Subject: Gas grill for our outdoor kitchen range

Hello,

Our customers buy stone-faced kitchen modules and then ask for a grill to go with them. We need a propane grill with a hood on a cabinet with two drawers and a door, plus a side burner and a rear burner for spit roasting. We expect to sell 2,000 a year.

It goes into a gap 1,350 mm wide and 750 mm deep, between worktops 900 mm high. A wall stands 100 mm behind the grill, with a window sill at 1,350 mm that the shut hood must stay below. Terraces fall up to 25 mm across the gap. Two people must be able to roll it into place, so 110 kg at most without the cylinder.

The main grate should be at least 600 x 350 mm, in three or more heat zones, with at least 12 kW below it, and carry 20 kg of food. Leave room to turn a roast 180 mm thick; spit and motor are sold separately. The side burner takes a 10 kg pot, each drawer 10 kg, opening at least 250 mm. The cook wants to see the food with the hood shut. The hood should lift with under 60 N, stay open by itself and survive a 200 N pull on its handle. Two litres of fat must come out from the front.

Inside stands a 20 lb cylinder: 310 mm across, 460 mm high, foot 200 mm across, 9 kg of gas, Type 1 coupling, 2.74 kPa after the regulator. It must last four hours with everything lit. Lights run from our 12 V supply (5.5 x 2.1 mm plug), 30 W at most. The grill lives outdoors all year and goes to a test house for ANSI Z21.58.

Works cost should stay under $1,100. We have laser and turret cutting, brakes, presses, tube and wire benders, lathes, mills, all the usual welding, polishing and colouring. Suppliers offer castings, forgings, mouldings, spinning, deep drawing, extrusion, enamelling, electronics and standard parts.

Regards,
Product manager, outdoor kitchens

**Design reasoning**

## What the brief fixes

The gap, wall and sill bound the outside. The worktops set the counter at 900 mm. The cylinder sets the height of the cabinet. The loads are 200 N on the grate, 100 N on the side burner, 100 N in each drawer and 200 N on the handle.

Heat is the harder load. A steel firebox 715 mm wide that runs 270 K hotter than the counter grows by 715 × 17.3e-6 × 270 = 3.3 mm. Something must let it.

## How much gas

A 1.0 mm jet at 2.74 kPa passes propane at √(2 × 2740 / 1.88) = 54 m/s, which gives about 3.5 kW. Three such burners give 10.5 kW, below the 12 kW asked for. Four give 14 kW and four zones. With the rear and side burners the total is 21 kW, so the cylinder lasts 9 kg × 46 MJ/kg / 21 kW = 5.5 h. Jets of 1.2 mm pass 1.44 times as much and would empty it in 3.8 h.

## Main choices

| Question | Chosen | Alternative, and why it loses |
|---|---|---|
| Hood in front of a wall | Front part turns on pins 385 mm back and 115 mm up; the rear part is fixed | A whole hood, 293 mm high, hinged at the firebox's rear edge lies about 240 mm behind the body when open. The wall is at 100 mm |
| Firebox support | Hung on two cross members with 2 mm free at each side | Welded into the counter, it pushes 3.3 mm of growth into 1 mm sheet |
| Side burner | Sunk in a well under a flush lid | Under one long hood, the hood gets wider and heavier to lift |
| Main burners | Plain tube, pierced and pressed flat at the tail | Two pressed halves need forming dies, against the cost aim |
| Valves on the gas pipe | Saddled on square tube with O-rings | A flat O-ring face does not seal on round pipe, which needs shaped seals or tapped bosses |

The drawers go on the left and the cylinder on the right, behind the door.

## A hood that stays put

The roof lies 178 mm above the pins. Opened 92°, it lies that far behind them, and the hood leans on the fixed cowl. Its rear corner swings on a 192 mm radius, so it reaches only the body's back.

I estimate the hood at 8 kg, centred 200 mm before the pins. The handle is 405 mm before them, so the lift is 78 × 200 / 405 = 39 N.

The window is 476 x 138 mm. Its 4 mm toughened pane sits between felt gaskets, and 8 mm standoffs set the squeeze, so the screws cannot crush the glass. Phenolic spacers part the handle from the hot sheet.

## Fire, fat and food

The burners are 25 mm tubes. Each has 69 ports of 2.5 mm, or 339 mm², so a port carries 10 W/mm². The mouth slides on the valve's neck and one screw holds the tail, so the tube can grow forwards.

Tents over the burners shed fat onto a floor that slopes 8.3° and 13.5° to a drain. The drain lies under the third burner, whose tent roofs it. The pan below, 280 mm wide, holds about 3 litres and pulls out at the front.

Grate rods are 8 mm and span 390 mm. With 200 N over five rods, each sees 40 × 390 / 4 / 50.3 = 78 MPa. Rods of 6 mm would see 184 MPa, above the yield that hot 304 guarantees.

The spit's axis is 106 mm above the grate, enough for a 90 mm radius. The warming rack must come out first.

The rear burner has three ceramic tiles that radiate at the roast. They are clamped on a fibre gasket and can slide as the steel grows.

## Keeping heat and leaked gas away from the controls

A bright 0.6 mm screen stands 10 mm before the firebox. I estimate the valves at 55 °C, to be tested.

Propane sinks, so the cabinet floor has a 150 mm hole under the cylinder and the sides have low slots. High slots let heat out. The hose rises 300 mm to the side of the firebox.

Five valves carry a piezo igniter. Gas takes longer to reach the rear tiles, so that valve switches a battery spark generator for as long as the knob is held in.

Halogen oven lamps light the food, because LEDs would not survive behind the firebox wall. LEDs light the knobs, which are cooler.

## Standing on a sloping terrace

Four castors roll the grill. Four M10 feet then take its weight and screw 35 mm down from the nominal height.

The front feet stand 85 mm back and I estimate the centre of mass at 255 mm. Without a cylinder, a forward pull on the handle therefore tips the grill at 92 × 9.81 × 170 / 960 = 160 N; a nearly empty cylinder adds about 17 N. Two chains to the wall hold it. At 200 N on the handle they share (200 × 960 - 92 × 9.81 × 170) / 868 = 44 N, which 1 mm sheet can bear, so each hooks into a tab on a head side, 868 mm up, where a hand reaches it over the counter.

The chains are hooked once the feet are set. Their links take up the gap in steps of 16 mm, so the grill leans about 1° at most before they hold. Chains, spring hooks, wall eyes and plugs for masonry come in the box, and the model shows only the tabs. Other walls need their own plugs.

## Pieces and processes at 2,000 a year

| Family | Material | Process | What it asks of the shape |
|---|---|---|---|
| Cabinet, head, firebox, hood | 304 sheet, mostly 0.6 to 1.0 mm | laser, brake, spot and TIG | inside radius of 1 mm, reliefs at corners |
| Door liner | 430 sheet | same | magnetic, for the catch |
| Tents, valve straps, knob discs | 304 | stamped | plain outlines |
| Burners, manifold, rims, handle | 304 tube | sawn, drilled, pressed | stock sections |
| Grates, rack, pan support | 304 rod | cut, bent, resistance welded | rods that touch where they cross |
| Bezels, knob rims, handle brackets, opener | zinc | die cast; chromed, the opener painted | draft, walls of about 2 to 4 mm |
| Side burner | aluminium crown, brass cap | die cast, turned | notched ports |
| Knobs, grips | polycarbonate, EPDM | moulded | even walls |
| Spacers | phenolic | moulded | short and thick |
| Gaskets | glass or ceramic felt | die cut | flat rings and strips |

Weldments whose welds show are coloured after welding; the cabinet body's sheet is bought coloured. Valves, regulator, tiles, glass, lamps, slides, castors, feet, thermometer, lighting plate, wall chains and spark parts are bought.

## Putting it together

1. Weld the cabinet; fit feet, castors, slides, drawers, door and head sides.
2. Weld the firebox; fit its electrodes and heat screen. Build the rear burner.
3. Weld counter, beam, rims, hangers and side well. Lower the firebox in, screw it to the hangers, add the rear and side burners, and set this top on the head sides.
4. Build the control panel with valves, manifold and lighting plate, leak test it and screw it on.
5. Tilt the main burners in from above, one screw each. Lay the wires and close the back.
6. Add knobs, pan, tents, grates and rack, then the hood.
7. Test for leaks, ignition and low flame.

## Check against the brief

| Target | Verdict |
|---|---|
| Gap 1,350 x 750 mm | Met: 1,184 mm over screw heads, 637 mm over knobs and battery cap |
| Counter 900 mm, sill 1,350 mm | Met: 900 and 1,194 mm; 1,229 mm with the feet fully down |
| 25 mm fall | Met: 35 mm |
| 110 kg | To be weighed: I estimate 92 kg |
| Grate, zones, power | Met: 702 x 400 mm, four, 14 kW |
| 20 kg of food | To be tested; rods at 78 MPa |
| 180 mm roast | Met with the rack out: 212 mm |
| 10 kg pot | Not met with the pot off centre. Centred on the five rods, it puts about (25 × 120 - 10 × 90 - 10 × 45) / 21.2 = 78 MPa in each support leg, but a 240 mm pot can stand 43 mm to the left, which puts 78 × 138 / 95 = 113 MPa in one. 304 guarantees about 110 MPa at 300 °C, so that leg may stay bent. The legs must become 7 mm rod, in 8 mm holes, which brings it to 71 MPa, and then be tested |
| Drawers | Travel met: 330 mm. Load to be tested; slides are rated 35 kg a pair |
| View of the food | Met through the window |
| Lift under 60 N, stays open | To be tested; estimate 39 N |
| Hood clear of the wall | Met: it reaches 385 + 192 = 577 mm back, and the wall is at 677 mm |
| 200 N on the handle | Tipping met with the wall chains, which take 44 N; unchained, the grill tips at 160 N. Handle to be tested; about 200 × 80 / 20.5 = 780 N in one M6 screw if the hand pulls next to its bracket |
| 2 litres of fat | Met: about 3 |
| Cylinder fits, four hours | Met: 460 mm lifted over the 30 mm ring needs 490 mm, and the doorway has 529 mm; 5.5 h |
| 12 V, 30 W | Met: 22 W |
| ANSI Z21.58, outdoor life | To be tested |
| $1,100 | Not costed, which must be done before release; brake-formed sheet, plain tube burners and bought valves serve it |

Weak spots that are still open:

- The side burner's electrode is 4.1 mm from the ports but 2.9 mm from the cap's rim, so the spark may jump to the rim. An electrode 1 mm shorter, set 2 mm nearer, must replace it: that leaves 2.1 mm to the ports and 3.1 mm to the rim.
- No burner has a flame-failure device, as is common on outdoor grills, so gas from a blown-out flame can collect under the shut hood and flash when relit. The lighting instructions, etched on a plate beside the side burner's knob and printed in the manual, tell the cook to open the hood, shut all valves and wait five minutes first. The product manager has yet to say whether valves with thermocouples, which shut off the gas, are wanted as well.
- The door has no stay, so wind can swing it. One must be added; it isn't in the model yet.

design.py (build123d, millimetres) builds the pieces and their assembly, and ends with product, the parts list, where each made piece names the folder of its shop programs. Its other words: bodies: what moves as one, the first standing still; joins: how the copies of a body hold; joints: a tree, each at 0 in the pose drawn; stops: copies that meet at the end of a range; cables: drawn only; order: each copy with the way it comes from, and how far; show: about six seconds of the product at work; carries: the load of its use; yearly: how many are made in a year; spec: the ratings, loads, sizes and flows of such a product. Part 1 of 3:

FILE: design.py
"""Four-burner propane grill with rear and side burners, on a cabinet with two drawers and a door."""
from contextlib import contextmanager
from math import acos, atan2, cos, degrees, hypot, radians, sin, tan

from build123d import *


# Sheet and fastenings
LINER, THIN, T, THICK, PLATE, STOUT, HEAVY = 0.6, 0.8, 1.0, 1.5, 2.0, 2.5, 4.0
RELIEF = 3  # a bend ends this far short of a box corner
HEM, HEM_GAP = 8, 2  # open hems
SLIP = (9, 5.2)  # a screw's slot in sheet that grows with the heat
# DIN 929 weld nuts: flats, height, the hole that centres the collar, and the collar's height
DIN_929 = {4: (9, 3.5, 6, 0.6), 5: (10, 4, 7, 0.7), 8: (14, 6.5, 10.5, 0.9), 10: (17, 8, 12.5, 1.1)}
NUT_HOLE = {d: size[2] for d, size in DIN_929.items()}
PILOT, CLEAR = 3.7, 5.2  # holes for 4.8 tapping screws
M4_CLEAR, M5_CLEAR, M8_CLEAR, CLINCH_HOLE = 4.5, 5.5, 8.2, 6.4
PIVOT_D, PIVOT_L, PIVOT_PLAY = 7, 5, 0.3  # the door's DIN 923 M5 shoulder screws

# Body: x = 0 in the middle, y = 0 at the front
HALF, DEPTH, TOP = 588, 577, 900
PLINTH_Z, PLINTH_H = 104, 60
FLANGE = 24
RAIL_Y, RAIL_H, FOOT_X, CASTOR_X = (85, DEPTH - 85), 25, 500, 400
CASTOR_H, WHEEL_D, TRAIL, FOOT_L = 75, 56, 18, 109

# Cabinet: z = 0 on its floor
CAB_H, CAB_Y = 542, 35
SHIELD_Z = CAB_H - THIN
VENT = (76, 7)
CAB_VENTS = [(125 + 126 * i, z + 21 * j) for i in range(4) for j in range(4) for z in (20, 426)]
WALL_X, WALL_Y, WALL_FLANGE = (-543, -5), (36, 554), 20
FRONT_Y, FRONT_D, FRONT_Z, FRONT_TOP, FRONT_GAP, SPLIT_X = 4, 26, 1.6, 529, 6, 7
PULL_LIP, PULL_H, PULL_D = 16, 35, 22
DRAWER_W, DOOR_W = HALF + SPLIT_X - FRONT_GAP / 2, HALF - SPLIT_X - FRONT_GAP / 2
DOOR_H = FRONT_TOP - FRONT_Z
DRAWER_H = (DOOR_H - FRONT_GAP) / 2
DRAWER_Z = (FRONT_Z, FRONT_TOP - DRAWER_H)
BOX_D, BOX_H, BOX_Z = 460, 120, 25
SLIDE_L, SLIDE_W, SLIDE_Y, SLIDE_UP, DRAWER_TRAVEL = 450, 12.7, 37, 70, 330
SLIDE_FIX, BOX_FIX = (93, 423), (40, 380)  # along the slide
BOX_W = WALL_X[1] - WALL_X[0] - 2 * SLIDE_W
DOOR_PIVOT, DOOR_OPEN = (HALF - 8, FRONT_Y + 8), 233  # it swings clear round the corner
CATCH, CATCH_FIX = (60, FRONT_Y + FRONT_D), [(-16, 17.5), (16, 17.5)]
CYLINDER = (300, 290)  # where a 20 lb propane cylinder, 310 x 460, stands
CYLINDER_FOOT, RING_R, RING = 200, 104, (4, 30)
CLAMP_ANGLES, CLAMP_Z, CLAMP_L = (210, 330), 19, 30  # two wing screws press the cylinder's foot against the ring
HOSE_HOLE, HOSE_HOLE_D = (475, 100), 90  # it passes the hose's nut and a spanner
TRAY_FRONT_Z, TRAY_GRIP, TRAY_FRONT_TOP = (4, 27), (130, 13), 35  # above the shield
TRAY_HALF, TRAY_Y, PAN_Y, TRAY_H = 140, (25, 550), 116, TRAY_FRONT_Z[1] - T  # the pan holds 3 litres
TRAY_RAIL_Y, TRAY_PLAY, TRAY_FLARE = (48, 570), 1, (22, 6)

# Head: z = 0 on the counter
HEAD_H = TOP - PLINTH_Z - CAB_H
SEAM_Y, BEAM_H = 92, 70
HEAD_VENTS = [(y, -121 - 25 * j) for y in (205, 479) for j in range(4)]
HAND_SLOT, HAND_SIZE, HAND_R, HAND_WIRE = (340, -100), (104, 36), 15, 5
BACK_SCREWS = [(559, -16), (559, -48)]
TIE, TIE_TAB = (DEPTH + 6, -32), 26  # a chain to the wall hooks in here
DECK_SCREWS = [(296, -16), (160, -30)]
PANEL_SCREWS = [(116, -94), (104, -114), (112, -170)]
BEAM_SCREWS = [(29, -15), (29, -47)]
FOOT_SCREWS = [(FLANGE / 2 + 2, y) for y in (130, 450)]
REAR_SCREWS = [(x, -15) for x in (-510, -170, 170, 510)]
JACK, IGNITER, IGNITER_D = (-500, -120), (480, -120), 18
PANEL_Y, PANEL_Z = 10, (-220, -79)
KNOB_Z = -132
MAIN_X = [-408 + 151 * i for i in range(4)]
REAR_X, SIDE_X = 210, 375
KNOB_X = [*MAIN_X, REAR_X, SIDE_X]
BUTTON, OPENER, OPENER_FIX, OPENER_WALL = (-509, -159), (546, -153), [(0, 33), (0, -33)], 2.5
LIGHTING, LIGHTING_SIZE = (467, -150), (90, 100)  # the lighting instructions, between the last knob and the opener

# Knob and valve: z out of the panel's face, y up
BEZEL_R, BEZEL_H, BOARD_Z, BOARD_T, BOARD_R = 39, 12, 4, 1.6, 30
SKIRT_R, SKIRT_Z, GRIP_Z, RIM_Z, KNOB_H = 31.5, 11, (18, 39), 46, 55
CORE_R, KNOB_WALL, DRAFT, GRIP_RIBS = 24, 2.2, 1.5, 36
DISC_R = 19.5
GRIP_STRETCH, HUB_D, HUB_SEAT, HUB_SLIT, HUB_RING = 0.03, 14, 3, 10, (0.8, 4)
STEM_D, STEM_FLAT, HUB_Z, STEM_END = 8, 2, 20, 39  # 8 mm D stem
VALVE_FIX, WIRE_HOLE, WIRE_PADS = [(-16, 0), (16, 0)], (13, -20), [(15.1, -20), (10.9, -20)]
LED_R, WIRE_BUSH = 25, 9.5
PLUG_D, PORT_Z, SADDLE_Y, STRAP_PITCH, SADDLE_HOLE = 15, -32, -20, 26, 8
NECK_D, JET_D, GAS_WAY = 22.6, 1.0, 7  # a 1.0 jet gives 3.5 kW of propane at 2.74 kPa
MANIFOLD, MANIFOLD_WALL, MANIFOLD_X = 20, 1.5, (MAIN_X[0] - 30, SIDE_X + 40)
FLARE_D, FLARE_PITCH, INLET_L = 15.875, 25.4 / 18, 26  # 3/8 SAE flare, 5/8-18 UNF

# Firebox: x = 0 in its middle, z = 0 on the counter
FIRE_X, FIRE_HALF = -188, 357.5
INNER = FIRE_HALF - T
FIRE_Y, FIRE_BACK, RIM, RIM_BACK = 66, 526, 12, 552
WALL_FRONT, WALL_REAR, FIRE_BOTTOM, LEDGE_Z = 112, 478, -223, -4
HANGER_Y, HANGER_L, HANGER_PITCH = 288, 573.5, 128  # from the beam's face to the counter's rear flange
FIRE_GAP, HANGER_SCREWS = 2, [(HANGER_Y + i * HANGER_PITCH, -92) for i in (-1, 0, 1)]  # the firebox grows by 1.7 to each side
SCREEN_GAP, SCREEN_HALF = 10, 330
SCREEN_FIX = [(x, z) for x in (-SCREEN_HALF - 11, SCREEN_HALF + 11) for z in (-70, -140)]
COWL = [(FIRE_BACK, 0), (FIRE_BACK, 140), (430, 236)]
COWL_SCREWS = [(490, 114), (504, 47)]
SPIT, SPIT_FIX, MOTOR_FIX = (285, 118), [(-20, -4), (20, -4)], [(y, -69) for y in (-24, 0, 24)]
BURNER_X = [x - FIRE_X for x in MAIN_X]
TUBE_D, TUBE_WALL, MOUTH_Y, AIR_D, AIR_AT = 25, 1, 76, 14, 18
BURNER_L, TAIL_L, TAIL_HOLE = 366, 24, 356
BURNER_WAY, BURNER_WAY_Z = (42, 52), KNOB_Z + 2  # a burner comes out through it with its shutter
FUNNEL_Z, DRAIN_X, DRAIN = (-160, FIRE_BOTTOM + 2), BURNER_X[2], (330, 20)  # a burner and its tent roof the drain
PORT_D, PORT_ANGLE, PORTS = 2.5, 60, [66 + 7.5 * i for i in range(33)]
CROSS_PORTS = (-30, 0, 30)  # they carry the flame over to the far row
SHUTTER_D, SHUTTER_WALL, SHUTTER_L, SHUTTER_SCREW = 32, 3, 32, 6
SPARK, SPARK_REACH, SPARK_TIP = (31, 5), 36, 15  # electrode beside a burner
RAIL_L, RAIL_W, TENT_Z, TENT_L, TENT_W, TENT_H = 700, 23, -107, 355, 124, 32
TENTS_X = sum(BURNER_X) / 4
ROD_D, ROD_L, ROD_PITCH, RODS, GRATE_Y, GRATE_X = 8, 400, 20, 18, 276, 177
BEARER_Y = [GRATE_Y + s * (ROD_L / 2 - 5) for s in (-1, 1)]
BEARER_L = (RODS - 1) * ROD_PITCH + ROD_D
RACK_Y, RACK_Z, RACK_L, RACK_D, RACK_BAR, RACK_WIRE, RACK_PITCH = 409, 131, 700, 125, 6, 5, 19
SET_DOWN = 0.04  # of a resistance weld
LAMP_X, LAMP, LAMP_FIX = 290, (44, 36), [(-32, 0), (32, 0)]

# Rear burner: y = 0 on the back of its frame, z = 0 in the middle of its tiles
TILE, TILE_Z = (138, 60, 12), 79
PACKING_T, TILE_JOINT = 2, 1.5  # fibre strips are squeezed between the tiles and round them
TILE_PITCH = TILE[0] + TILE_JOINT
TILES_L, TILES_H = 3 * TILE_PITCH + TILE_JOINT, TILE[1] + 2 * TILE_JOINT
TILE_LAP, TILE_SEAT = 5, TILE[2] + 2  # the 3 mm gasket is squeezed to 2
TILE_FACE = (TILE[0] - 2 * TILE_LAP, TILE[1] - 2 * TILE_LAP)
FRAME, FRAME_Y, FRAME_WAY = (498, 112), WALL_REAR + T + THICK, (462, 96)
FRAME_FIX, FRAME_MOUNT = [(x, z) for x in (-190, 0, 190) for z in (-41, 41)], 240
PLENUM_D, PLENUM_FLANGE, REAR_SPARK_X, REAR_SPARK = 43, 49, 222, (9, 22)
MIXER, MIXER_Y, MIXER_L = (40, 20), 28.5, 141  # the jet's thrust of 3.8 mN draws all the air that its gas needs
JET_Z, ELBOW_UP, ELBOW_OUT, JET_STUD = KNOB_Z - TILE_Z, 8, (14, 28), 10
LINE_D, LINE_R, LINE_Y = 8, 40, 70

# Side burner: x = 0 in the middle of the lid
WELL_X, WELL_HALF, WELL_BACK, LID_GAP, LID_H, FINGER_Y = 365, 153, 500, 1.8, 22, 112
WELL_Z, LID_PIVOT, LID_ROD, LID_ROD_L = -76, (484, -12), 8, 2 * WELL_HALF + 8
LID_OPEN = 2 * degrees(atan2(WELL_BACK - LID_PIVOT[0], -LID_PIVOT[1]))
SIDE_Y, SIDE_TOP, SIDE_BEND = 300, -44, 50
SIDE_FIX, SIDE_FLOAT = [(-24, 0), (24, 0)], 2  # the mixer finds its valve before these screws are drawn tight
CROWN_R, CROWN_H, CROWN_PORTS = 32, 8, 24
TRIVET_D, TRIVET_W, TRIVET_L, TRIVET_H, TRIVET_R, TRIVET_PITCH = 6, 220, 240, 58, 10, 45
TRIVET_X, TRIVET_PEG = TRIVET_W / 2 - 15, 8  # its legs reach into holes of the well

# Hood, in the firebox's frame
HOOD_HALF, HOOD_Y, HOOD_Z, KNEE_Z, HOOD_TOP, HOOD_BACK, SLOPE = 372, 60, 17, 108, 293, 456, 34
LIP, LIP_ANGLE, TRIM = 35, 14, 12
BROW = (HOOD_Y + (HOOD_TOP - KNEE_Z) * tan(radians(SLOPE)), HOOD_TOP)
LIP_END = (HOOD_BACK - LIP * sin(radians(LIP_ANGLE)), HOOD_TOP - LIP * cos(radians(LIP_ANGLE)))
HOOD_LINE = [(HOOD_BACK, HOOD_TOP), BROW, (HOOD_Y, KNEE_Z), (HOOD_Y, HOOD_Z)]
HINGE, HINGE_D, HINGE_L, BUSH_D, BUSH_L = (385, 115), 10, 16, 18, 14
LIP_ARM = (LIP_END[0] - HINGE[0], LIP_END[1] - HINGE[1])
HOOD_OPEN = degrees(atan2(LIP_ARM[1], LIP_ARM[0]) + acos((FIRE_BACK - HINGE[0]) / hypot(*LIP_ARM))) - 0.3
WINDOW, WINDOW_UP, GLASS_LAP, GLASS_T = (476, 138), 108, 10, 4
GASKET_T, STANDOFF_L = 3, 8
SQUEEZED = (STANDOFF_L - GLASS_T) / 2
GLASS_Z = -T - SQUEEZED  # the pane's outer face
STOP_R = 10  # a felt ring on each standoff locates the pane's edge
STOP_X, STOP_Y = (size / 2 + GLASS_LAP + STOP_R for size in WINDOW)
SLOPE_FIX = [(x, y) for x in (-200, 0, 200) for y in (-STOP_Y, STOP_Y)] + [(-STOP_X, 0), (STOP_X, 0)]
TOP_FIX = [(-200, 400), (200, 400)]
BUMPERS = [(-320, 68), (320, 68)]
HANDLE_X, HANDLE_Z, HANDLE_D, HANDLE_OUT, HANDLE_SEAT, SPACER_L = 281, 60, 28, 75, 18, 5
HANDLE_L = 2 * (HANDLE_X - HANDLE_SEAT)
BOSS_X, BOSS_D, BOSS_CORE, BOSS_TAP, BOSS_DRILL = -5, 12.6, 41, 20, 25
GRUB_X, GRUB_L = 40, 8  # a set screw from behind locks the tube in each bracket
WINDOW_PLANE = Plane((0, HOOD_Y, KNEE_Z), (1, 0, 0), (0, -cos(radians(SLOPE)), sin(radians(SLOPE)))).shift_origin(
    (0, HOOD_Y + WINDOW_UP * sin(radians(SLOPE)), KNEE_Z + WINDOW_UP * cos(radians(SLOPE))))

SIDES = (-1, 1)
X, Y, Z = Vector(1, 0, 0), Vector(0, 1, 0), Vector(0, 0, 1)
AXES = {"x": (Plane.YZ, 1), "y": (Plane.XZ, -1), "z": (Plane.XY, 1)}
CUT, KEEP = Mode.SUBTRACT, Mode.INTERSECT


# ---------------------------------------------------------------- features

@contextmanager
def prism(axis, a, b, mode=Mode.ADD, taper=0):
    """Extrudes the sketch drawn inside it from a to b, along an axis or a plane's normal."""
    plane, sign = AXES[axis] if isinstance(axis, str) else (axis, 1)
    with BuildSketch(plane.offset(sign * a)) as sketch:
        yield
    extrude(sketch.sketch, abs(b - a), dir=plane.z_dir * sign * (b - a), taper=taper, mode=mode)


def block(x, y, z, mode=Mode.ADD):
    with Locations(tuple(sum(span) / 2 for span in (x, y, z))):
        Box(*(abs(b - a) for a, b in (x, y, z)), mode=mode)


def rod(axis, a, b, d, *places, mode=Mode.ADD, taper=0):
    with prism(axis, a, b, mode, taper), Locations(*places or [(0, 0)]):
        Circle(d / 2)


def holes(axis, a, b, d, *places):
    rod(axis, a, b, d, *places, mode=CUT)


def slots(axis, a, b, size, *places):
    with prism(axis, a, b, CUT), Locations(*places):
        SlotOverall(*size)


def outline(*points):
    """A polygon; a corner given as (u, v, radius) is rounded."""
    corners, edges, ends = [Vector(p[:2]) for p in points], [], []
    for before, corner, after, point in zip(corners[-1:] + corners, corners, corners[1:] + corners[:1], points):
        u, v = (before - corner).normalized(), (after - corner).normalized()
        reach = point[2] / tan(radians(u.get_angle(v) / 2)) if point[2:] else 0
        ends += [corner + u * reach, corner + v * reach]
        if reach:
            edges.append(Edge.make_tangent_arc(ends[-2], -u, ends[-1]))
    make_face(edges + [Edge.make_line(a, b) for a, b in zip(ends[1::2], ends[2::2] + ends[:1]) if (b - a).length > 1e-6])


def turned(*points, mode=Mode.ADD):
    """Revolves an (r, z) outline about z."""
    with BuildSketch(Plane.XZ) as section:
        outline(*points)
    revolve(section.sketch, Axis.Z, mode=mode)


def shifted(path, by):
    """The path, moved to its left."""
    ways = [(Vector(q) - Vector(p)).normalized() for p, q in zip(path, path[1:])]
    lefts = [Z.cross(way) for way in (ways[0], *ways, ways[-1])]
    return [tuple(Vector(p) + (m + n) * (by / (1 + m.dot(n))))[:2] for p, m, n in zip(path, lefts, lefts[1:])]


def bend_radius(t):
    return max(t, 1)


def sheet_face(path, t, by):
    """Corners of the face that lies `by` to the left of the path, each with its bend radius."""
    p, r = shifted(path, by), bend_radius(t)
    left = [(Vector(b) - Vector(a)).cross(Vector(c) - Vector(b)).Z > 0 for a, b, c in zip(p, p[1:], p[2:])]
    return [p[0], *((*q, r + (t - by if turn else by)) for q, turn in zip(p[1:], left)), p[-1]]


def fold(axis, a, b, *path, t=T):
    """A bent strip from a to b; the metal lies to the left of the path."""
    with prism(axis, a, b):
        outline(*sheet_face(path, t, 0), *reversed(sheet_face(path, t, t)))


def hem(u, top, side, t):
    """Path of a hem, turned to one side over an upright rim whose face on that side lies at u."""
    return [(u, top - t), (u + side * HEM_GAP, top - t), (u + side * HEM_GAP, top - HEM)]


def pan(x, y, z, base, walls, t=T):
    """A folded pan in the box x, y, z: its sheet on the side `base`, with flanges {side: depth}."""
    box = dict(x=x, y=y, z=z)

    def inset(side, by):
        return box[side[1]][1] - by if side[0] == "+" else box[side[1]][0] + by

    def span(axis, by):
        return [inset(s + axis, by if s + axis in walls else 0) for s in "-+"]

    for side, depth in walls.items():
        along = next(a for a in "xyz" if a not in side + base)
        start, edge = span(side[1], RELIEF)[side[0] == "-"], inset(side, 0)
        path = [(start, inset(base, 0)), (edge, inset(base, 0)), (edge, inset(base, depth))]
        path = [p if side[1] < base[1] else p[::-1] for p in path]
        a, b, c = map(Vector, path)
        fold(along, *span(along, RELIEF), *(path if (b - a).cross(c - b).Z > 0 else path[::-1]), t=t)
        block(**{along: span(along, t + 0.2), side[1]: (edge, inset(side, t)), base[1]: (inset(base, RELIEF), inset(base, depth))})


def both(half):
    return (-half, half)


def around(axes, depth):
    return {s + axis: depth for axis in axes for s in "-+"}


def bar(d, length, wall=0):
    """Round stock along z, about its middle."""
    with BuildPart() as p:
        Cylinder(d / 2, length)
        if wall:
            Cylinder(d / 2 - wall, length, mode=CUT)
    return p.part


def ring(d, bore, length):
    with BuildPart() as p:
        rod("z", 0, length, d)
        holes("z", 0, length, bore)
    return p.part


def swept(d, wall, radius, *points):
    """Rod or tube, bent through the points."""
    with BuildPart() as p:
        with BuildLine() as path:
            FilletPolyline(*points, radius=radius)
        with BuildSketch(Plane(points[0], z_dir=Vector(points[1]) - Vector(points[0]))):
            Circle(d / 2)
            if wall:
                Circle(d / 2 - wall, mode=CUT)
        sweep(path=path.line)
    return p.part


# ---------------------------------------------------------------- cabinet

def make_floor():
    with BuildPart() as p:
        pan(both(HALF), (0, DEPTH), (-PLINTH_H, 0), "+z", around("xy", PLINTH_H))
        holes("z", -T, 0, PIVOT_D + PIVOT_PLAY, DOOR_PIVOT)
        holes("z", -T, 0, PILOT, *[(CATCH[0] + x, CATCH[1] + y) for x, y in CATCH_FIX])
        holes("z", -T, 0, 150, CYLINDER)  # leaked gas drains here
        holes("z", -T, 0, 14, *[(x, y) for x in both(FOOT_X) for y in RAIL_Y])  # the feet's studs rise through
    return p.part


def make_base_rail():
    low = THICK - RAIL_H
    with BuildPart() as p:
        fold("x", *both(HALF - 25), (34, 0), (20, 0), (20, low), (-20, low), (-20, 0), (-34, 0), t=THICK)
        holes("z", -RAIL_H, low, NUT_HOLE[10], *[(s * x, 0) for s in SIDES for x in (FOOT_X, CASTOR_X)])
    return p.part


def plate(size, t, hole, off=0):
    """Spreads a screw's load over thin sheet; its hole lies `off` above its middle."""
    with BuildPart() as p:
        with prism("z", 0, t), Locations((0, -off)):
            RectangleRounded(*size, 4)
        holes("z", 0, t, hole)
    return p.part


def make_foot_plate():
    return plate((44, 42), HEAVY, NUT_HOLE[10])


def make_left_side():
    with BuildPart() as p:
        pan((0, FLANGE), (CAB_Y, DEPTH - LINER), (0, CAB_H), "-x", around("yz", FLANGE), THIN)
        slots("x", 0, THIN, VENT, *CAB_VENTS)
        holes("z", CAB_H - THIN, CAB_H, NUT_HOLE[5], *FOOT_SCREWS)
    return p.part


def make_right_side():
    return mirror(make_left_side(), Plane.YZ)


def make_inner_wall():
    half, height = (WALL_Y[1] - WALL_Y[0]) / 2, SHIELD_Z - LINER
    with BuildPart() as p:
        pan((-WALL_FLANGE, 0), both(half), (0, height), "+x", around("yz", WALL_FLANGE), THIN)
        holes("x", -THIN, 0, NUT_HOLE[4], *[(SLIDE_Y + y - sum(WALL_Y) / 2, z + SLIDE_UP) for y in SLIDE_FIX for z in DRAWER_Z])
        with prism("x", -THIN, 0, CUT), Locations(*[(0, z + SLIDE_UP + 105) for z in DRAWER_Z]):
            RectangleRounded(380, 120, 20)
    return p.part

def make_shield():
    with BuildPart() as p:
        fold("x", *both(HALF - FLANGE - 2), (100, 0), (CAB_Y, 0), (CAB_Y, -12), t=LINER)
        block(both(HALF - RELIEF), (CAB_Y + RELIEF, DEPTH - RELIEF), (-LINER, 0))
        holes("z", -LINER, 0, HOSE_HOLE_D, HOSE_HOLE)
        slots("z", -LINER, 0, (2 * FLANGE, 15), *[(s * HALF, y) for s in SIDES for _, y in FOOT_SCREWS])
    return p.part


def make_back():
    height = SHIELD_Z - LINER
    with BuildPart() as p:
        fold("x", *both(HALF - FLANGE - 2), (-20, 0), (0, 0), (0, height), (-20, height), t=LINER)
        block(both(HALF - RELIEF), (-LINER, 0), (RELIEF, height - RELIEF))
        slots("y", -LINER, 0, VENT, *[(CYLINDER[0] + 126 * i, z + 21 * j) for i in (-1, 0, 1) for j in range(3) for z in (30, 450)])
    return p.part


def make_cylinder_ring():
    with BuildPart() as p:
        add(ring(2 * RING_R + RING[0], 2 * RING_R - RING[0], RING[1]))
        for angle in CLAMP_ANGLES:
            holes(Plane.YZ.rotated((0, 0, angle)), 0, RING_R + RING[0], 6, (0, CLAMP_Z))
    return p.part


def front_line(height):
    """Outline of the end of a door or drawer front, with the V of its pull."""
    return [(FRONT_D, height), (0, height), (0, height - PULL_LIP), (PULL_D, height - PULL_H), (0, height - PULL_H), (0, 0), (FRONT_D, 0)]


LINER_LAP = FRONT_D - LINER - T

def front(width, height):
    """The face below the pull, with the sill of the groove."""
    sill = height - PULL_H
    with BuildPart() as p:
        fold("x", 0, width, (PULL_D - RELIEF, sill), (0, sill), (0, 0), (FRONT_D, 0))
        fold("x", RELIEF, width - RELIEF, (LINER_LAP, sill + 8), (LINER_LAP, sill), (PULL_D - RELIEF, sill))
    return p.part


def pull(width, height):
    """Between the ends the groove is open behind this hemmed lip, so that fingers hook 15 mm up."""
    lip, top = height - PULL_LIP + T, height - T
    with BuildPart() as p:
        fold("x", 0, width, (LINER_LAP - 2, height), (0, height), (0, lip + 2))
        fold("x", RELIEF, width - RELIEF, (T + HEM_GAP, lip + HEM - T), (T + HEM_GAP, lip), (T, lip), (T, top), (LINER_LAP, top), (LINER_LAP, top - 8))
    return p.part


def make_drawer_front():
    return front(DRAWER_W, DRAWER_H)


def make_drawer_pull():
    return pull(DRAWER_W, DRAWER_H)


def pivoted(part):
    with BuildPart() as p:
        add(part)
        for z in (0, DOOR_H - T):
            holes("z", z, z + T, CLINCH_HOLE, (DOOR_PIVOT[0] - HALF + DOOR_W, DOOR_PIVOT[1] - FRONT_Y))
    return p.part


def make_door():
    return pivoted(front(DOOR_W, DOOR_H))


def make_door_pull():
    return pivoted(pull(DOOR_W, DOOR_H))


def front_liner(width, height):
    """Closes the back and both ends of a front."""
    with BuildPart() as p:
        fold("z", 0, height, (width, 0), (width, FRONT_D), (0, FRONT_D), (0, 0), t=LINER)
        with prism("x", 0, width, KEEP):
            outline(*sheet_face(front_line(height), T, T))
    return p.part


def make_drawer_liner():
    return front_liner(DRAWER_W, DRAWER_H)


def make_door_liner():
    return front_liner(DOOR_W, DOOR_H)


def make_drawer_box():
    x = BOX_W / 2
    with BuildPart() as p:
        pan(both(BOX_W / 2), (0, BOX_D), (0, BOX_H), "-z", around("xy", BOX_H - RELIEF), THIN)
        for axis, span, u, side in (("y", (RELIEF, BOX_D - RELIEF), -x, -1), ("y", (RELIEF, BOX_D - RELIEF), x, 1), ("x", both(x - RELIEF), BOX_D, 1)):
            fold(axis, *span, *[(u, BOX_H - HEM), *hem(u, BOX_H, side, THIN)][::side], t=THIN)
        holes("x", *both(BOX_W), M4_CLEAR, *[(SLIDE_Y + y - FRONT_Y - FRONT_D, SLIDE_UP - BOX_Z) for y in BOX_FIX])
    return p.part


def make_door_bracket():  # its upper leg lies on the side's top flange
    riser, top = CAB_Y - DOOR_PIVOT[1] - STOUT, CAB_H - FRONT_TOP - 1
    with BuildPart() as p:
        fold("x", -16, 7, (-8, 0), (riser, 0), (riser, top), (riser + 50, top), t=STOUT)
        holes("z", 0, STOUT, PIVOT_D + PIVOT_PLAY)
    return p.part


def make_tray():  # a dry tongue reaches from the front to the pan under the firebox's drain
    (tip, back), top = TRAY_Y, TRAY_H - LINER
    with BuildPart() as p:
        fold("x", *both(TRAY_HALF - LINER), (tip, top), (PAN_Y, top), (PAN_Y, 0), (back, 0), *hem(back, TRAY_H, 1, LINER), t=LINER)
    return p.part


def make_tray_end():
    with BuildPart() as p:
        fold("y", *both((TRAY_Y[1] - TRAY_Y[0]) / 2), (0, 0), *hem(0, TRAY_H, 1, LINER), t=LINER)
    return p.part


def make_tray_front():
    with BuildPart() as p:
        pan(both(HALF), (PANEL_Y, SEAM_Y), TRAY_FRONT_Z, "-y", {**around("x", SEAM_Y - PANEL_Y), "+z": TRAY_FRONT_TOP})
        block(both(TRAY_GRIP[0] / 2), (PANEL_Y, PANEL_Y + T), (TRAY_FRONT_Z[0], TRAY_FRONT_Z[0] + TRAY_GRIP[1]), CUT)
    return p.part


def make_tray_rail():  # its mouths flare sideways and upward
    web, top, (run, flare) = HEM_GAP + LINER + TRAY_PLAY, TRAY_H + TRAY_PLAY, TRAY_FLARE
    end = (TRAY_RAIL_Y[1] - TRAY_RAIL_Y[0]) / 2
    knee = end - run
    with BuildPart() as p:
        fold("y", *both(knee - RELIEF), (web - 15, top), (web, top), (web, 0), (web + 16, 0))
        fold("z", RELIEF, top - 2, (web + flare, end), (web, knee), (web, -knee), (web + flare, -end))
        fold("x", web - 15, web - 2, (-end, top + flare), (-knee, top), (knee, top), (end, top + flare))
    return p.part


# ---------------------------------------------------------------- head

def make_left_head_side():
    with BuildPart() as p:
        fold("y", SEAM_Y, DEPTH, (0, 0), (0, -HEAD_H), (FLANGE, -HEAD_H))
        with prism("x", 0, T), Locations((DEPTH, TIE[1])):
            RectangleRounded(TIE_TAB, TIE_TAB, 6)
        holes("x", 0, T, 8, TIE)
        slots("x", 0, T, VENT, *HEAD_VENTS)
        with prism("x", 0, T, CUT), Locations(HAND_SLOT):
            RectangleRounded(*HAND_SIZE, HAND_R)
        holes("x", 0, T, CLEAR, *DECK_SCREWS, *PANEL_SCREWS)
        holes("x", 0, T, M5_CLEAR, *BACK_SCREWS)
        holes("z", -HEAD_H, T - HEAD_H, M5_CLEAR, *FOOT_SCREWS)
    return p.part


def make_right_head_side():
    return mirror(make_left_head_side(), Plane.YZ)


RIM_OUT = HAND_WIRE / 2 - 0.5  # the wire stands 0.5 inside the cut edge
RIM_Y, RIM_UP = (size / 2 + RIM_OUT for size in HAND_SIZE)
HAND_RIM = [(0, 0.5, -RIM_UP), (0, RIM_Y, -RIM_UP), (0, RIM_Y, RIM_UP), (0, -RIM_Y, RIM_UP), (0, -RIM_Y, -RIM_UP), (0, -0.5, -RIM_UP)]


def make_hand_rim():
    return swept(HAND_WIRE, 0, HAND_R + RIM_OUT, *HAND_RIM)


def make_hand_guard():  # keeps fingers in the left slot off the firebox
    with BuildPart() as p:
        fold("y", *both(85), (0, 44), (0, 32), (24, 32), (24, -32), (0, -32), (0, -44), t=LINER)
    return p.part


def make_head_back():  # it carries the counter's rear edge, and comes off for the gas line and the wires
    x, y = HALF - T, DEPTH
    with BuildPart() as p:
        fold("z", RELIEF - HEAD_H, -RELIEF, (x, y - 29), (x, y), (-x, y), (-x, y - 29), t=THIN)
        holes("x", *both(HALF), NUT_HOLE[5], *BACK_SCREWS)
        holes("y", y - THIN, y, CLEAR, *REAR_SCREWS)
        holes("y", y - THIN, y, M8_CLEAR, JACK)
        holes("y", y - THIN, y, IGNITER_D + 0.3, IGNITER)
        slots("y", y - THIN, y, VENT, *[(126 * i, -70 - 50 * j) for i in range(-3, 4) for j in range(3)])
    return p.part


FIRE_WAY = [FIRE_X + x for x in both(FIRE_HALF + FIRE_GAP)]


def make_counter():
    x, rear, deep = HALF - T, DEPTH - THIN, -42
    with BuildPart() as p:
        fold("y", SEAM_Y, DEPTH - 33, (x, deep), (x, 0), (-x, 0), (-x, deep))
        fold("x", *both(x - 9), (rear, -26), (rear, 0), (SEAM_Y, 0))
        block(both(x - 2 * T), (DEPTH - 33, rear - RELIEF), (-T, 0))
        for s in SIDES:  # tabs that carry the beam
            block((s * (x - T), s * x), (SEAM_Y - 48, SEAM_Y), (deep, -RELIEF))
        block(FIRE_WAY, (SEAM_Y, FIRE_BACK + 2 * FIRE_GAP), (-T, 0), CUT)
        block((WELL_X - WELL_HALF, WELL_X + WELL_HALF), (SEAM_Y, WELL_BACK), (-T, 0), CUT)
        holes("x", *both(HALF), PILOT, *DECK_SCREWS)
        holes("y", rear - T, rear, PILOT, *REAR_SCREWS)
        holes("x", x - T, x, LID_ROD + 2, LID_PIVOT)  # the lid's rod goes in here
    return p.part


def make_hanger():  # a cross member under the counter; the firebox hangs on its apron, which bends aside as that grows
    z = HANGER_SCREWS[0][1]
    flange, top, knee = (24, -T), (8, -T), (0, z + 12)
    slant = (Vector(knee) - Vector(top)).normalized()
    notch, edge = (tuple(Vector(top) + slant * down)[:2] for down in (RELIEF, 40))
    with BuildPart() as p:
        fold("y", *both(HANGER_PITCH + 15), flange, top, knee, (0, z - 10))
        fold("y", *both(HANGER_L / 2 - RELIEF), flange, top, edge)
        fold("y", *both(HANGER_L / 2), notch, edge)  # the web's ends are welded to beam and counter
        holes("x", 0, T, PILOT, *[(y - HANGER_Y, z) for y, z in HANGER_SCREWS])
    return p.part


def make_beam():
    tab = HALF - T - 0.2
    with BuildPart() as p:
        fold("x", *both(HALF - RELIEF - T), (SEAM_Y, 0), (0, 0), (0, -BEAM_H), (14, -BEAM_H))
        fold("z", RELIEF - BEAM_H, -RELIEF, (-tab, 40), (-tab, 0), (tab, 0), (tab, 40))
        fold("y", RELIEF, SEAM_Y, (HALF, -BEAM_H), (HALF, 0), (-HALF, 0), (-HALF, -BEAM_H))
        block(FIRE_WAY, (FIRE_Y, SEAM_Y), (-T, 0), CUT)
        holes("x", *both(HALF), PILOT, *BEAM_SCREWS)
        for s in SIDES:
            holes("x", s * (HALF - T), s * HALF, CLEAR, *BEAM_SCREWS)
    return p.part


def make_control_panel():
    face = ("y", PANEL_Y, PANEL_Y + T)
    with BuildPart() as p:
        pan(both(HALF), (PANEL_Y, SEAM_Y), PANEL_Z, "-y", {**around("x", SEAM_Y - PANEL_Y), **around("z", 20)})
        holes(*face, STEM_D + 4, *[(x, KNOB_Z) for x in KNOB_X])
        holes(*face, M4_CLEAR, *[(x + u, KNOB_Z + v) for x in KNOB_X for u, v in VALVE_FIX])
        holes(*face, WIRE_BUSH, *[(x + WIRE_HOLE[0], KNOB_Z + WIRE_HOLE[1]) for x in KNOB_X])
        holes(*face, 16.2, BUTTON)
        holes(*face, PILOT, *[(OPENER[0] + u, OPENER[1] + v) for u, v in OPENER_FIX])
    return p.part


def make_panel_bracket():
    with BuildPart() as p:
        with prism("x", *both(THICK / 2)), Locations((SEAM_Y, sum(PANEL_Z) / 2)):
            RectangleRounded(76, 131, 4)
        holes("x", *both(THICK), PILOT, *PANEL_SCREWS)
    return p.part


def make_lighting_plate():
    with BuildPart() as p:
        with prism("z", 0, 0.5):
            RectangleRounded(*LIGHTING_SIZE, 4)
    return p.part


def make_opener():
    with BuildPart() as p:
        with prism("z", 0, 3, taper=3):
            outline((7, 40, 6), (-7, 40, 6), (-7, 27, 4), (-26, 8, 8), (-26, -12, 6), (-17, -20, 4), (-15, -32, 10),
                    (0, -44, 12), (15, -32, 10), (17, -20, 4), (26, -12, 6), (26, 8, 8), (7, 27, 4))
        add(opener_hood(0))
        add(opener_hood(OPENER_WALL), mode=CUT)
        rod("z", 32, 14, 40, (0, -16), mode=CUT, taper=3)  # the arch that takes the bottle's neck
        with prism("z", 3, 10, taper=4), Locations((0, -17)):  # the tooth under the cap's edge
            SlotOverall(22, 4)
        rod("z", 3, 0, CLEAR + 0.3, *OPENER_FIX, mode=CUT, taper=2)
    return p.part


def opener_hood(inset):
    """The hood's outside, or with an inset its hollow."""
    low, side, top = -2 - 3 * inset, 24 - inset, 24 - inset
    with BuildPart() as p:
        with prism("z", -inset, 32, taper=2):
            outline((-side, low), (side, low), (side, 7 - inset / 2, 6), (0, top + 2, 12), (-side, 7 - inset / 2, 6))
        with prism("x", -30, 30, KEEP):
            outline((low, -inset), (top + 4, -inset), (top - 6, 20 - inset, 25), (low, 31 - inset))
    return p.part


# ---------------------------------------------------------------- knobs and gas

def make_bezel():
    inner = SKIRT_R + 1.5
    with BuildPart() as p:
        turned((6, 0), (BEZEL_R, 0), (BEZEL_R - 0.3, 4, 2), (inner + 3.3, 6.5, 2), (inner + 2.8, BEZEL_H, 1.2),
               (inner, BEZEL_H, 0.8), (inner - 0.5, 1.8, 1), (6.1, 1.8))
        rod("z", 1.8, BOARD_Z, 9, *VALVE_FIX, taper=3)
        fillet(p.edges(Select.LAST).filter_by(GeomType.CIRCLE).group_by(Axis.Z)[0], 0.6)
        rod("z", BOARD_Z, 0, M4_CLEAR + 0.3, *VALVE_FIX, mode=CUT, taper=2)
        rod("z", 1.8, 0, WIRE_BUSH + 4, WIRE_HOLE, mode=CUT, taper=2)
        with prism("z", BEZEL_H - 0.5, BEZEL_H, CUT), PolarLocations(inner + 1.5, 3, 90, 270):  # off, high, low
            Rectangle(6, 1.5)
    return p.part


def core_radius(z):
    return CORE_R + (KNOB_H - z) * tan(radians(DRAFT))


def stem_section(d):
    Circle(d / 2)
    with Locations((0, d - STEM_FLAT)):
        Rectangle(d, d, mode=CUT)


def make_knob():
    """The translucent body, which carries the light of the board behind it."""
    w, step, roof = KNOB_WALL, GRIP_Z[0], KNOB_H - THIN - KNOB_WALL
    with BuildPart() as p:
        turned((0, roof), (core_radius(roof) - w, roof, 1), (core_radius(step - w) - w, step - w, 1), (SKIRT_R - w - 0.2, step - w, 0.6),
               (SKIRT_R - w, SKIRT_Z), (SKIRT_R, SKIRT_Z), (SKIRT_R - 0.3, step, 1), (core_radius(step), step),
               (CORE_R, KNOB_H), (DISC_R + 0.2, KNOB_H), (DISC_R + 0.1, KNOB_H - THIN), (0, KNOB_H - THIN))
        rod("z", roof, HUB_Z, HUB_D, taper=1)
        fillet(p.edges(Select.LAST).filter_by(GeomType.CIRCLE).group_by(Axis.Z)[-1], 0.8)
        rod("z", KNOB_H, STEM_END + w, STEM_D + 0.6, mode=CUT, taper=1)
        for end, taper in ((STEM_END, 0), (HUB_Z, -0.6)):
            with prism("z", STEM_END - HUB_SEAT, end, CUT, taper):
                stem_section(STEM_D - 0.05)
        with prism("z", HUB_Z, HUB_Z + HUB_SLIT, CUT, taper=1):  # slit, so that the spring ring squeezes the hub onto the stem's flat
            Rectangle(HUB_D + 2, 1.5)
    return p.part


def make_knob_grip():
    low, high = GRIP_Z
    with BuildPart() as p:
        turned((core_radius(low) * (1 - GRIP_STRETCH), low), (29.5, low), (27, high), (core_radius(high) * (1 - GRIP_STRETCH), high))
        with BuildSketch(Plane.XY.offset(low)), Locations((29.2, 0)):
            Circle(1.4)
        with BuildSketch(Plane.XY.offset(high)), Locations((26.7, 0)):
            Circle(1.1)
        rib = loft(mode=Mode.PRIVATE)
        with PolarLocations(0, GRIP_RIBS):
            add(rib)
    return p.part


def make_knob_rim():
    top = KNOB_H + 1
    with BuildPart() as p:
        turned((core_radius(RIM_Z) + 0.12, RIM_Z), (28, RIM_Z), (27.6, top, 2.2), (CORE_R - 1, top), (CORE_R - 0.95, KNOB_H), (CORE_R + 0.12, KNOB_H))
    return p.part


def make_knob_disc():
    with BuildPart() as p:
        with prism("z", 0, THIN):
            Circle(DISC_R)
            with Locations((0, DISC_R - 6)):  # the pointer, which lights up
                RegularPolygon(3.5, 3, rotation=90, mode=CUT)
    return p.part


def make_light_board():
    with BuildPart() as p:
        rod("z", 0, BOARD_T, 2 * BOARD_R)
        holes("z", 0, BOARD_T, STEM_D + 4)
        holes("z", 0, BOARD_T, 4.3, *VALVE_FIX)
    return p.part


def make_manifold():
    with BuildPart() as p:
        with prism("x", *MANIFOLD_X):
            RectangleRounded(MANIFOLD, MANIFOLD, 2)
            RectangleRounded(MANIFOLD - 2 * MANIFOLD_WALL, MANIFOLD - 2 * MANIFOLD_WALL, 2 - MANIFOLD_WALL, mode=CUT)
        holes("z", 0, MANIFOLD, SADDLE_HOLE, *[(x, 0) for x in KNOB_X])
    return p.part


def make_manifold_cap():
    with BuildPart() as p:
        with prism("z", 0, PLATE):
            RectangleRounded(MANIFOLD, MANIFOLD, 2)
    return p.part


INLET = [(14, 0), (14, 4), (6.8, 4), (6.8, 9), (FLARE_D / 2, 10.2), (FLARE_D / 2, 21), (6.8, 22.1), (6.8, 23.2), (4, INLET_L)]
INLET_BORE = 7


def make_inlet():  # 3/8 SAE male flare
    with BuildPart() as p:
        turned((INLET_BORE / 2, 0), *INLET, (INLET_BORE / 2, INLET_L))
    return p.part


def make_valve_strap():
    with BuildPart() as p:
        with prism("z", 0, HEAVY):
            RectangleRounded(STRAP_PITCH + 18, 18, 4)
        holes("z", 0, HEAVY, 5, *[(s * STRAP_PITCH / 2, 0) for s in SIDES])
    return p.part


def flat_section(thickness, inset=0):
    """The tube, pressed to a thickness with its girth unchanged."""
    width = thickness + 1.5708 * (TUBE_D - thickness)
    if thickness < TUBE_D:
        SlotOverall(width - 2 * inset, thickness - 2 * inset)
    else:
        Circle(TUBE_D / 2 - inset)


PORT_ROWS = [(angle, PORTS) for angle in both(PORT_ANGLE)] + [(angle, PORTS[:1]) for angle in CROSS_PORTS]


def make_burner():
    tail = BURNER_L - TAIL_L
    round_to = tail - 1.2 * TUBE_D
    with BuildPart() as p:
        rod("z", 0, round_to, TUBE_D)
        with prism("z", tail, BURNER_L):
            flat_section(2 * TUBE_WALL)
        for inset, mode in ((0, Mode.ADD), (TUBE_WALL, CUT)):
            for z, thickness in ((round_to, TUBE_D - 0.01), (tail, 2 * TUBE_WALL + (0.1 if inset else 0))):
                with BuildSketch(Plane.XY.offset(z)):
                    flat_section(thickness, inset)
            loft(ruled=True, mode=mode)
        holes("z", 0, round_to, TUBE_D - 2 * TUBE_WALL)
        holes("x", *both(TUBE_D), AIR_D, (0, AIR_AT))
        holes("y", *both(TUBE_D), CLEAR, (0, TAIL_HOLE))
        for angle, row in PORT_ROWS:
            holes(Plane((0, 0, 0), Z, Y.rotate(Axis.Z, angle)), 0, TUBE_D, PORT_D, *[(z, 0) for z in row])
    return p.part


def make_shutter():
    with BuildPart() as p:
        add(ring(SHUTTER_D, SHUTTER_D - 2 * SHUTTER_WALL, SHUTTER_L))
        holes("x", *both(SHUTTER_D), AIR_D, (0, AIR_AT))
        holes("y", 0, SHUTTER_D, 3, (0, SHUTTER_SCREW))
    return p.part


SIDE_RUN, SIDE_RISE = SIDE_Y - MOUTH_Y, SIDE_TOP - KNOB_Z


def make_side_mixer():
    tube = swept(TUBE_D, TUBE_WALL, SIDE_BEND, (0, 0, 0), (0, 0, SIDE_RUN), (0, SIDE_RISE, SIDE_RUN))
    with BuildPart() as p:
        add(tube)
        holes("x", *both(TUBE_D), AIR_D, (0, AIR_AT))
    return p.part

def make_mixer_plate():
    with BuildPart() as p:
        with prism("z", -THICK, 0):
            RectangleRounded(66, 44, 4)
        holes("z", -THICK, 0, TUBE_D + 0.4)
        holes("z", -THICK, 0, PILOT, *SIDE_FIX)
    return p.part


MIXER_Z = -TILES_H / 2 - MIXER_L


def make_rear_mixer():
    with BuildPart() as p:
        with prism("z", 0, MIXER_L):
            RectangleRounded(*MIXER, 2)
            RectangleRounded(*(size - 2 * T for size in MIXER), 1, mode=CUT)
    return p.part


def make_jet_bracket():  # it holds the jet in line below the mixer's mouth
    x, top = MIXER[0] / 2 + THICK, MIXER_Z - JET_Z - ELBOW_UP + 15
    with BuildPart() as p:
        fold("y", *both(MIXER[1] / 2 - 2), (-x, top), (-x, 0), (x, 0), (x, top), t=THICK)
        holes("z", 0, THICK, JET_STUD + 0.2)
    return p.part


PLENUM = [(0, -TILES_H / 2 - T), (PLENUM_D, -TILES_H / 2 - T), (PLENUM_D, TILES_H / 2 + T), (0, TILES_H / 2 + T)]


def make_plenum():
    with BuildPart() as p:
        fold("x", *both(TILES_L / 2), (T, -PLENUM_FLANGE), (T, PLENUM[0][1]), *PLENUM[1:3], (T, PLENUM[3][1]), (T, PLENUM_FLANGE))
        with prism("z", -TILES_H, 0, CUT), Locations((0, MIXER_Y)):
            RectangleRounded(*(size + 0.2 for size in MIXER), 2)
        holes("y", 0, T, PILOT, *FRAME_FIX)
    return p.part

def make_plenum_end():
    with BuildPart() as p:
        with prism("x", *both(T / 2)):
            outline(*sheet_face(PLENUM, T, 0))
    return p.part


def tile_windows(t):
    """A frame that backs the rim of each tile."""
    with BuildPart() as p:
        with prism("z", *both(t / 2)):
            Rectangle(TILES_L, TILES_H)
            with GridLocations(TILE_PITCH, 0, 3, 1):
                RectangleRounded(*TILE_FACE, 2, mode=CUT)
    return p.part


def make_tile_seat():
    return tile_windows(T)


def make_tile_gasket():
    return tile_windows(GASKET_T)


def packing(length):
    with BuildPart() as p:
        Box(length, TILE[2], PACKING_T)
    return p.part


def make_long_packing():
    return packing(TILES_L)


def make_short_packing():
    return packing(TILE[1])


def make_tile_frame():
    """Clamps the tiles on their gasket, and leaves them free to slide as the steel grows."""
    with BuildPart() as p:
        with prism("y", -THICK, 0):
            RectangleRounded(*FRAME, 4)
            RectangleRounded(2 * TILE_PITCH + TILE_FACE[0], TILE_FACE[1], 2, mode=CUT)
        holes("y", -THICK, 0, CLEAR, *FRAME_FIX)
        holes("y", -THICK, 0, PILOT, *[(x, 0) for x in both(FRAME_MOUNT)])
        holes("y", -THICK, 0, M8_CLEAR, (REAR_SPARK_X, 0))
    return p.part


def make_crown():
    seat = TUBE_D / 2 + 0.15
    with BuildPart() as p:
        turned((seat + 0.4, -12), (seat + 2.4, -12), (seat + 2.9, 0, 1), (CROWN_R, 0), (CROWN_R - 0.3, CROWN_H), (CROWN_R - 3, CROWN_H),
               (CROWN_R - 3.4, 2.2, 1), (11.1, 2.2), (11, 0), (seat, 0))
        block(both(3), (-CROWN_R - 0.5, 2 - CROWN_R), (0, 2.5))  # pad for the gate
        with BuildSketch(Plane.YZ.offset(CROWN_R - 5)):
            outline((-1.1, CROWN_H - 4), (1.1, CROWN_H - 4), (1.4, CROWN_H), (-1.4, CROWN_H))
        notch = extrude(amount=6, mode=Mode.PRIVATE)
        with PolarLocations(0, CROWN_PORTS):
            add(notch, mode=CUT)
    return p.part


CAP = [(CROWN_R + 2, 3), (CROWN_R + 2, 0), (CROWN_R - 3.4, 0), (CROWN_R - 3.4, -1), (CROWN_R - 3.9, -1.5)]


def make_burner_cap():
    with BuildPart() as p:
        turned((0, CAP[0][1]), *CAP, (0, CAP[-1][1]))
    return p.part


# ---------------------------------------------------------------- firebox

def make_cheek():
    with BuildPart() as p:
        with prism("x", *both(T / 2)):
            outline((FIRE_Y, RIM), (FIRE_Y, -12), (WALL_FRONT, -40), (WALL_FRONT, FIRE_BOTTOM), (WALL_REAR + T, FIRE_BOTTOM), (WALL_REAR + T, -20),
                    (FIRE_BACK, -20), *COWL[1:], (400, COWL[2][1], 10), (270, 150, 10), (200, RIM, 10))
            with Locations((SPIT[0], SPIT[1] + 40)):
                SlotCenterToCenter(80, 16, rotation=90, mode=CUT)
        holes("x", *both(T), CLEAR, *COWL_SCREWS)
        holes("x", *both(T), M5_CLEAR, *[(SPIT[0] + y, SPIT[1] + z) for y, z in SPIT_FIX])
        holes("x", *both(T), CLINCH_HOLE, *[(SPIT[0] + y, SPIT[1] + z) for y, z in MOTOR_FIX])
        holes("x", *both(T), M8_CLEAR, HINGE)
        slots("x", *both(T), SLIP, *HANGER_SCREWS)
    return p.part


def make_hinge_plate():
    return plate((60, 40), PLATE, NUT_HOLE[8], 7)


def make_front_wall():
    y, step = WALL_FRONT, LEDGE_Z - T
    with BuildPart() as p:
        fold("x", *both(INNER), (FIRE_Y, RIM), (FIRE_Y, step), (y, step), (y, -40))
        fold("z", FIRE_BOTTOM, -44, (-INNER, y + 18), (-INNER, y), (INNER, y), (INNER, y + 18))
        block(both(INNER - RELIEF), (y, y + T), (-44, -40))
        with prism("y", y, y + T, CUT), Locations(*[(x, BURNER_WAY_Z) for x in BURNER_X]):
            RectangleRounded(*BURNER_WAY, 10)
        holes("y", y, y + T, PILOT, *SCREEN_FIX)
        holes("y", y, y + T, M8_CLEAR, *[(x + SPARK[0], KNOB_Z + SPARK[1]) for x in BURNER_X])
    return p.part


def make_heat_screen():  # bright sheet on an air gap keeps the fire's heat off valves, seals and knobs
    x, y, foot = SCREEN_HALF, WALL_FRONT - SCREEN_GAP, WALL_FRONT - LINER
    with BuildPart() as p:
        fold("z", FIRE_BOTTOM, -48, (-x - 20, foot), (-x, foot), (-x, y), (x, y), (x, foot), (x + 20, foot), t=LINER)
        fold("x", *both(x - RELIEF), (FIRE_Y + 4, -16), (y, -16), (y, -50), t=LINER)
        with prism("y", y, y + LINER, CUT), Locations(*[(u + 12, BURNER_WAY_Z) for u in BURNER_X]):
            RectangleRounded(BURNER_WAY[0] + 24, BURNER_WAY[1], 10)
        slots("y", foot, WALL_FRONT, SLIP, *SCREEN_FIX)
    return p.part


def make_funnel():  # the firebox's floor: it sheds the fat into the pan, and screens the pan from the flames
    (high, low), rear = FUNNEL_Z, WALL_REAR
    line = [(-INNER, high), (DRAIN_X - DRAIN[1], low), (DRAIN_X + DRAIN[1], low), (INNER, high)]
    with BuildPart() as p:
        fold("y", WALL_FRONT + T, rear, *line, t=THIN)
        block(both(INNER - 4), (WALL_FRONT, rear), (FIRE_BOTTOM, 0), KEEP)
        fold("y", WALL_FRONT + 19, rear - 18, (-INNER, high + 14), *line, (INNER, high + 14), t=THIN)
        with prism("z", low, low + THIN, CUT), Locations((DRAIN_X, (WALL_FRONT + rear) / 2)):
            SlotOverall(*DRAIN, rotation=90)
    return p.part


def make_rear_wall():
    y = WALL_REAR + T
    face = ("y", WALL_REAR, y)
    with BuildPart() as p:
        fold("z", FIRE_BOTTOM, -24, (INNER, y - 18), (INNER, y), (-INNER, y), (-INNER, y - 18))
        block(both(INNER - RELIEF), face[1:], (-24, -20))
        block(both(INNER), face[1:], (-20, 184))
        with prism(*face, CUT):
            with Locations((0, TILE_Z)):
                RectangleRounded(*FRAME_WAY, 3)
            with Locations(*[(s * LAMP_X, TILE_Z) for s in SIDES]):
                Rectangle(LAMP[0] + 1, LAMP[1] + 1)
        holes(*face, PILOT, *[(s * LAMP_X + u, TILE_Z + v) for s in SIDES for u, v in LAMP_FIX])
        slots(*face, SLIP, *[(x, TILE_Z) for x in both(FRAME_MOUNT)])
        slots(*face, VENT, *[(DRAIN_X + 100 * i, z) for i in range(-2, 2) for z in (-160, -174)])  # air for the flames
    return p.part


def make_cowl():
    """The fixed rear part of the hood."""
    with BuildPart() as p:
        fold("x", *both(INNER - 2 * T), *COWL)
        fold("z", 16, COWL[1][1] - 6, (INNER, WALL_REAR + 3), (INNER, FIRE_BACK), (-INNER, FIRE_BACK), (-INNER, WALL_REAR + 3))
        holes("x", *both(INNER), PILOT, *COWL_SCREWS)
        slots("y", FIRE_BACK - T, FIRE_BACK, VENT, *[(126 * i, z) for i in range(-2, 3) for z in (30, 51)])
    return p.part


def make_rail():
    with BuildPart() as p:
        fold("x", *both(RAIL_L / 2), (0, 16), (0, -T), (RAIL_W, -T))
    return p.part


def make_tent_rail():  # each tent sits in a notch of its lip
    reach, lip = 25, 4
    with BuildPart() as p:
        fold("x", *both(320), (0, 20), (0, -6), (reach, -6), (reach, lip))
        for x in BURNER_X:
            block([x - TENTS_X + side for side in both(BURNER_WAY[0] / 2)], (0, reach), (-6, lip), CUT)
            block([x - TENTS_X + side for side in both(TENT_W / 2 + 1)], (reach - T, reach), (0, lip), CUT)
    return p.part


def make_burner_rail():
    with BuildPart() as p:
        fold("x", *both(RAIL_L / 2), (0, -18), (0, 0), (MOUTH_Y + BURNER_L - TAIL_L + 4 - WALL_REAR, 0))
        holes("z", -T, 0, PILOT, *[(x, MOUTH_Y + TAIL_HOLE - WALL_REAR) for x in BURNER_X])
    return p.part


def rim_tube(length):
    """Square tube along x with mitred ends; its outer face lies on y = 0."""
    with BuildPart() as p:
        with prism("x", *both(length / 2)), Locations((RIM / 2, RIM / 2)):
            RectangleRounded(RIM, RIM, 1.5)
            RectangleRounded(RIM - 2, RIM - 2, 0.5, mode=CUT)
        with prism("z", 0, RIM, KEEP):
            outline((-length / 2, 0), (length / 2, 0), (length / 2 - RIM, RIM), (RIM - length / 2, RIM))
    return p.part


LONG_RIM, SHORT_RIM = 2 * (FIRE_HALF + FIRE_GAP + RIM), RIM_BACK - FIRE_Y + RIM


def make_long_rim():
    return rim_tube(LONG_RIM)


def make_short_rim():
    return rim_tube(SHORT_RIM)
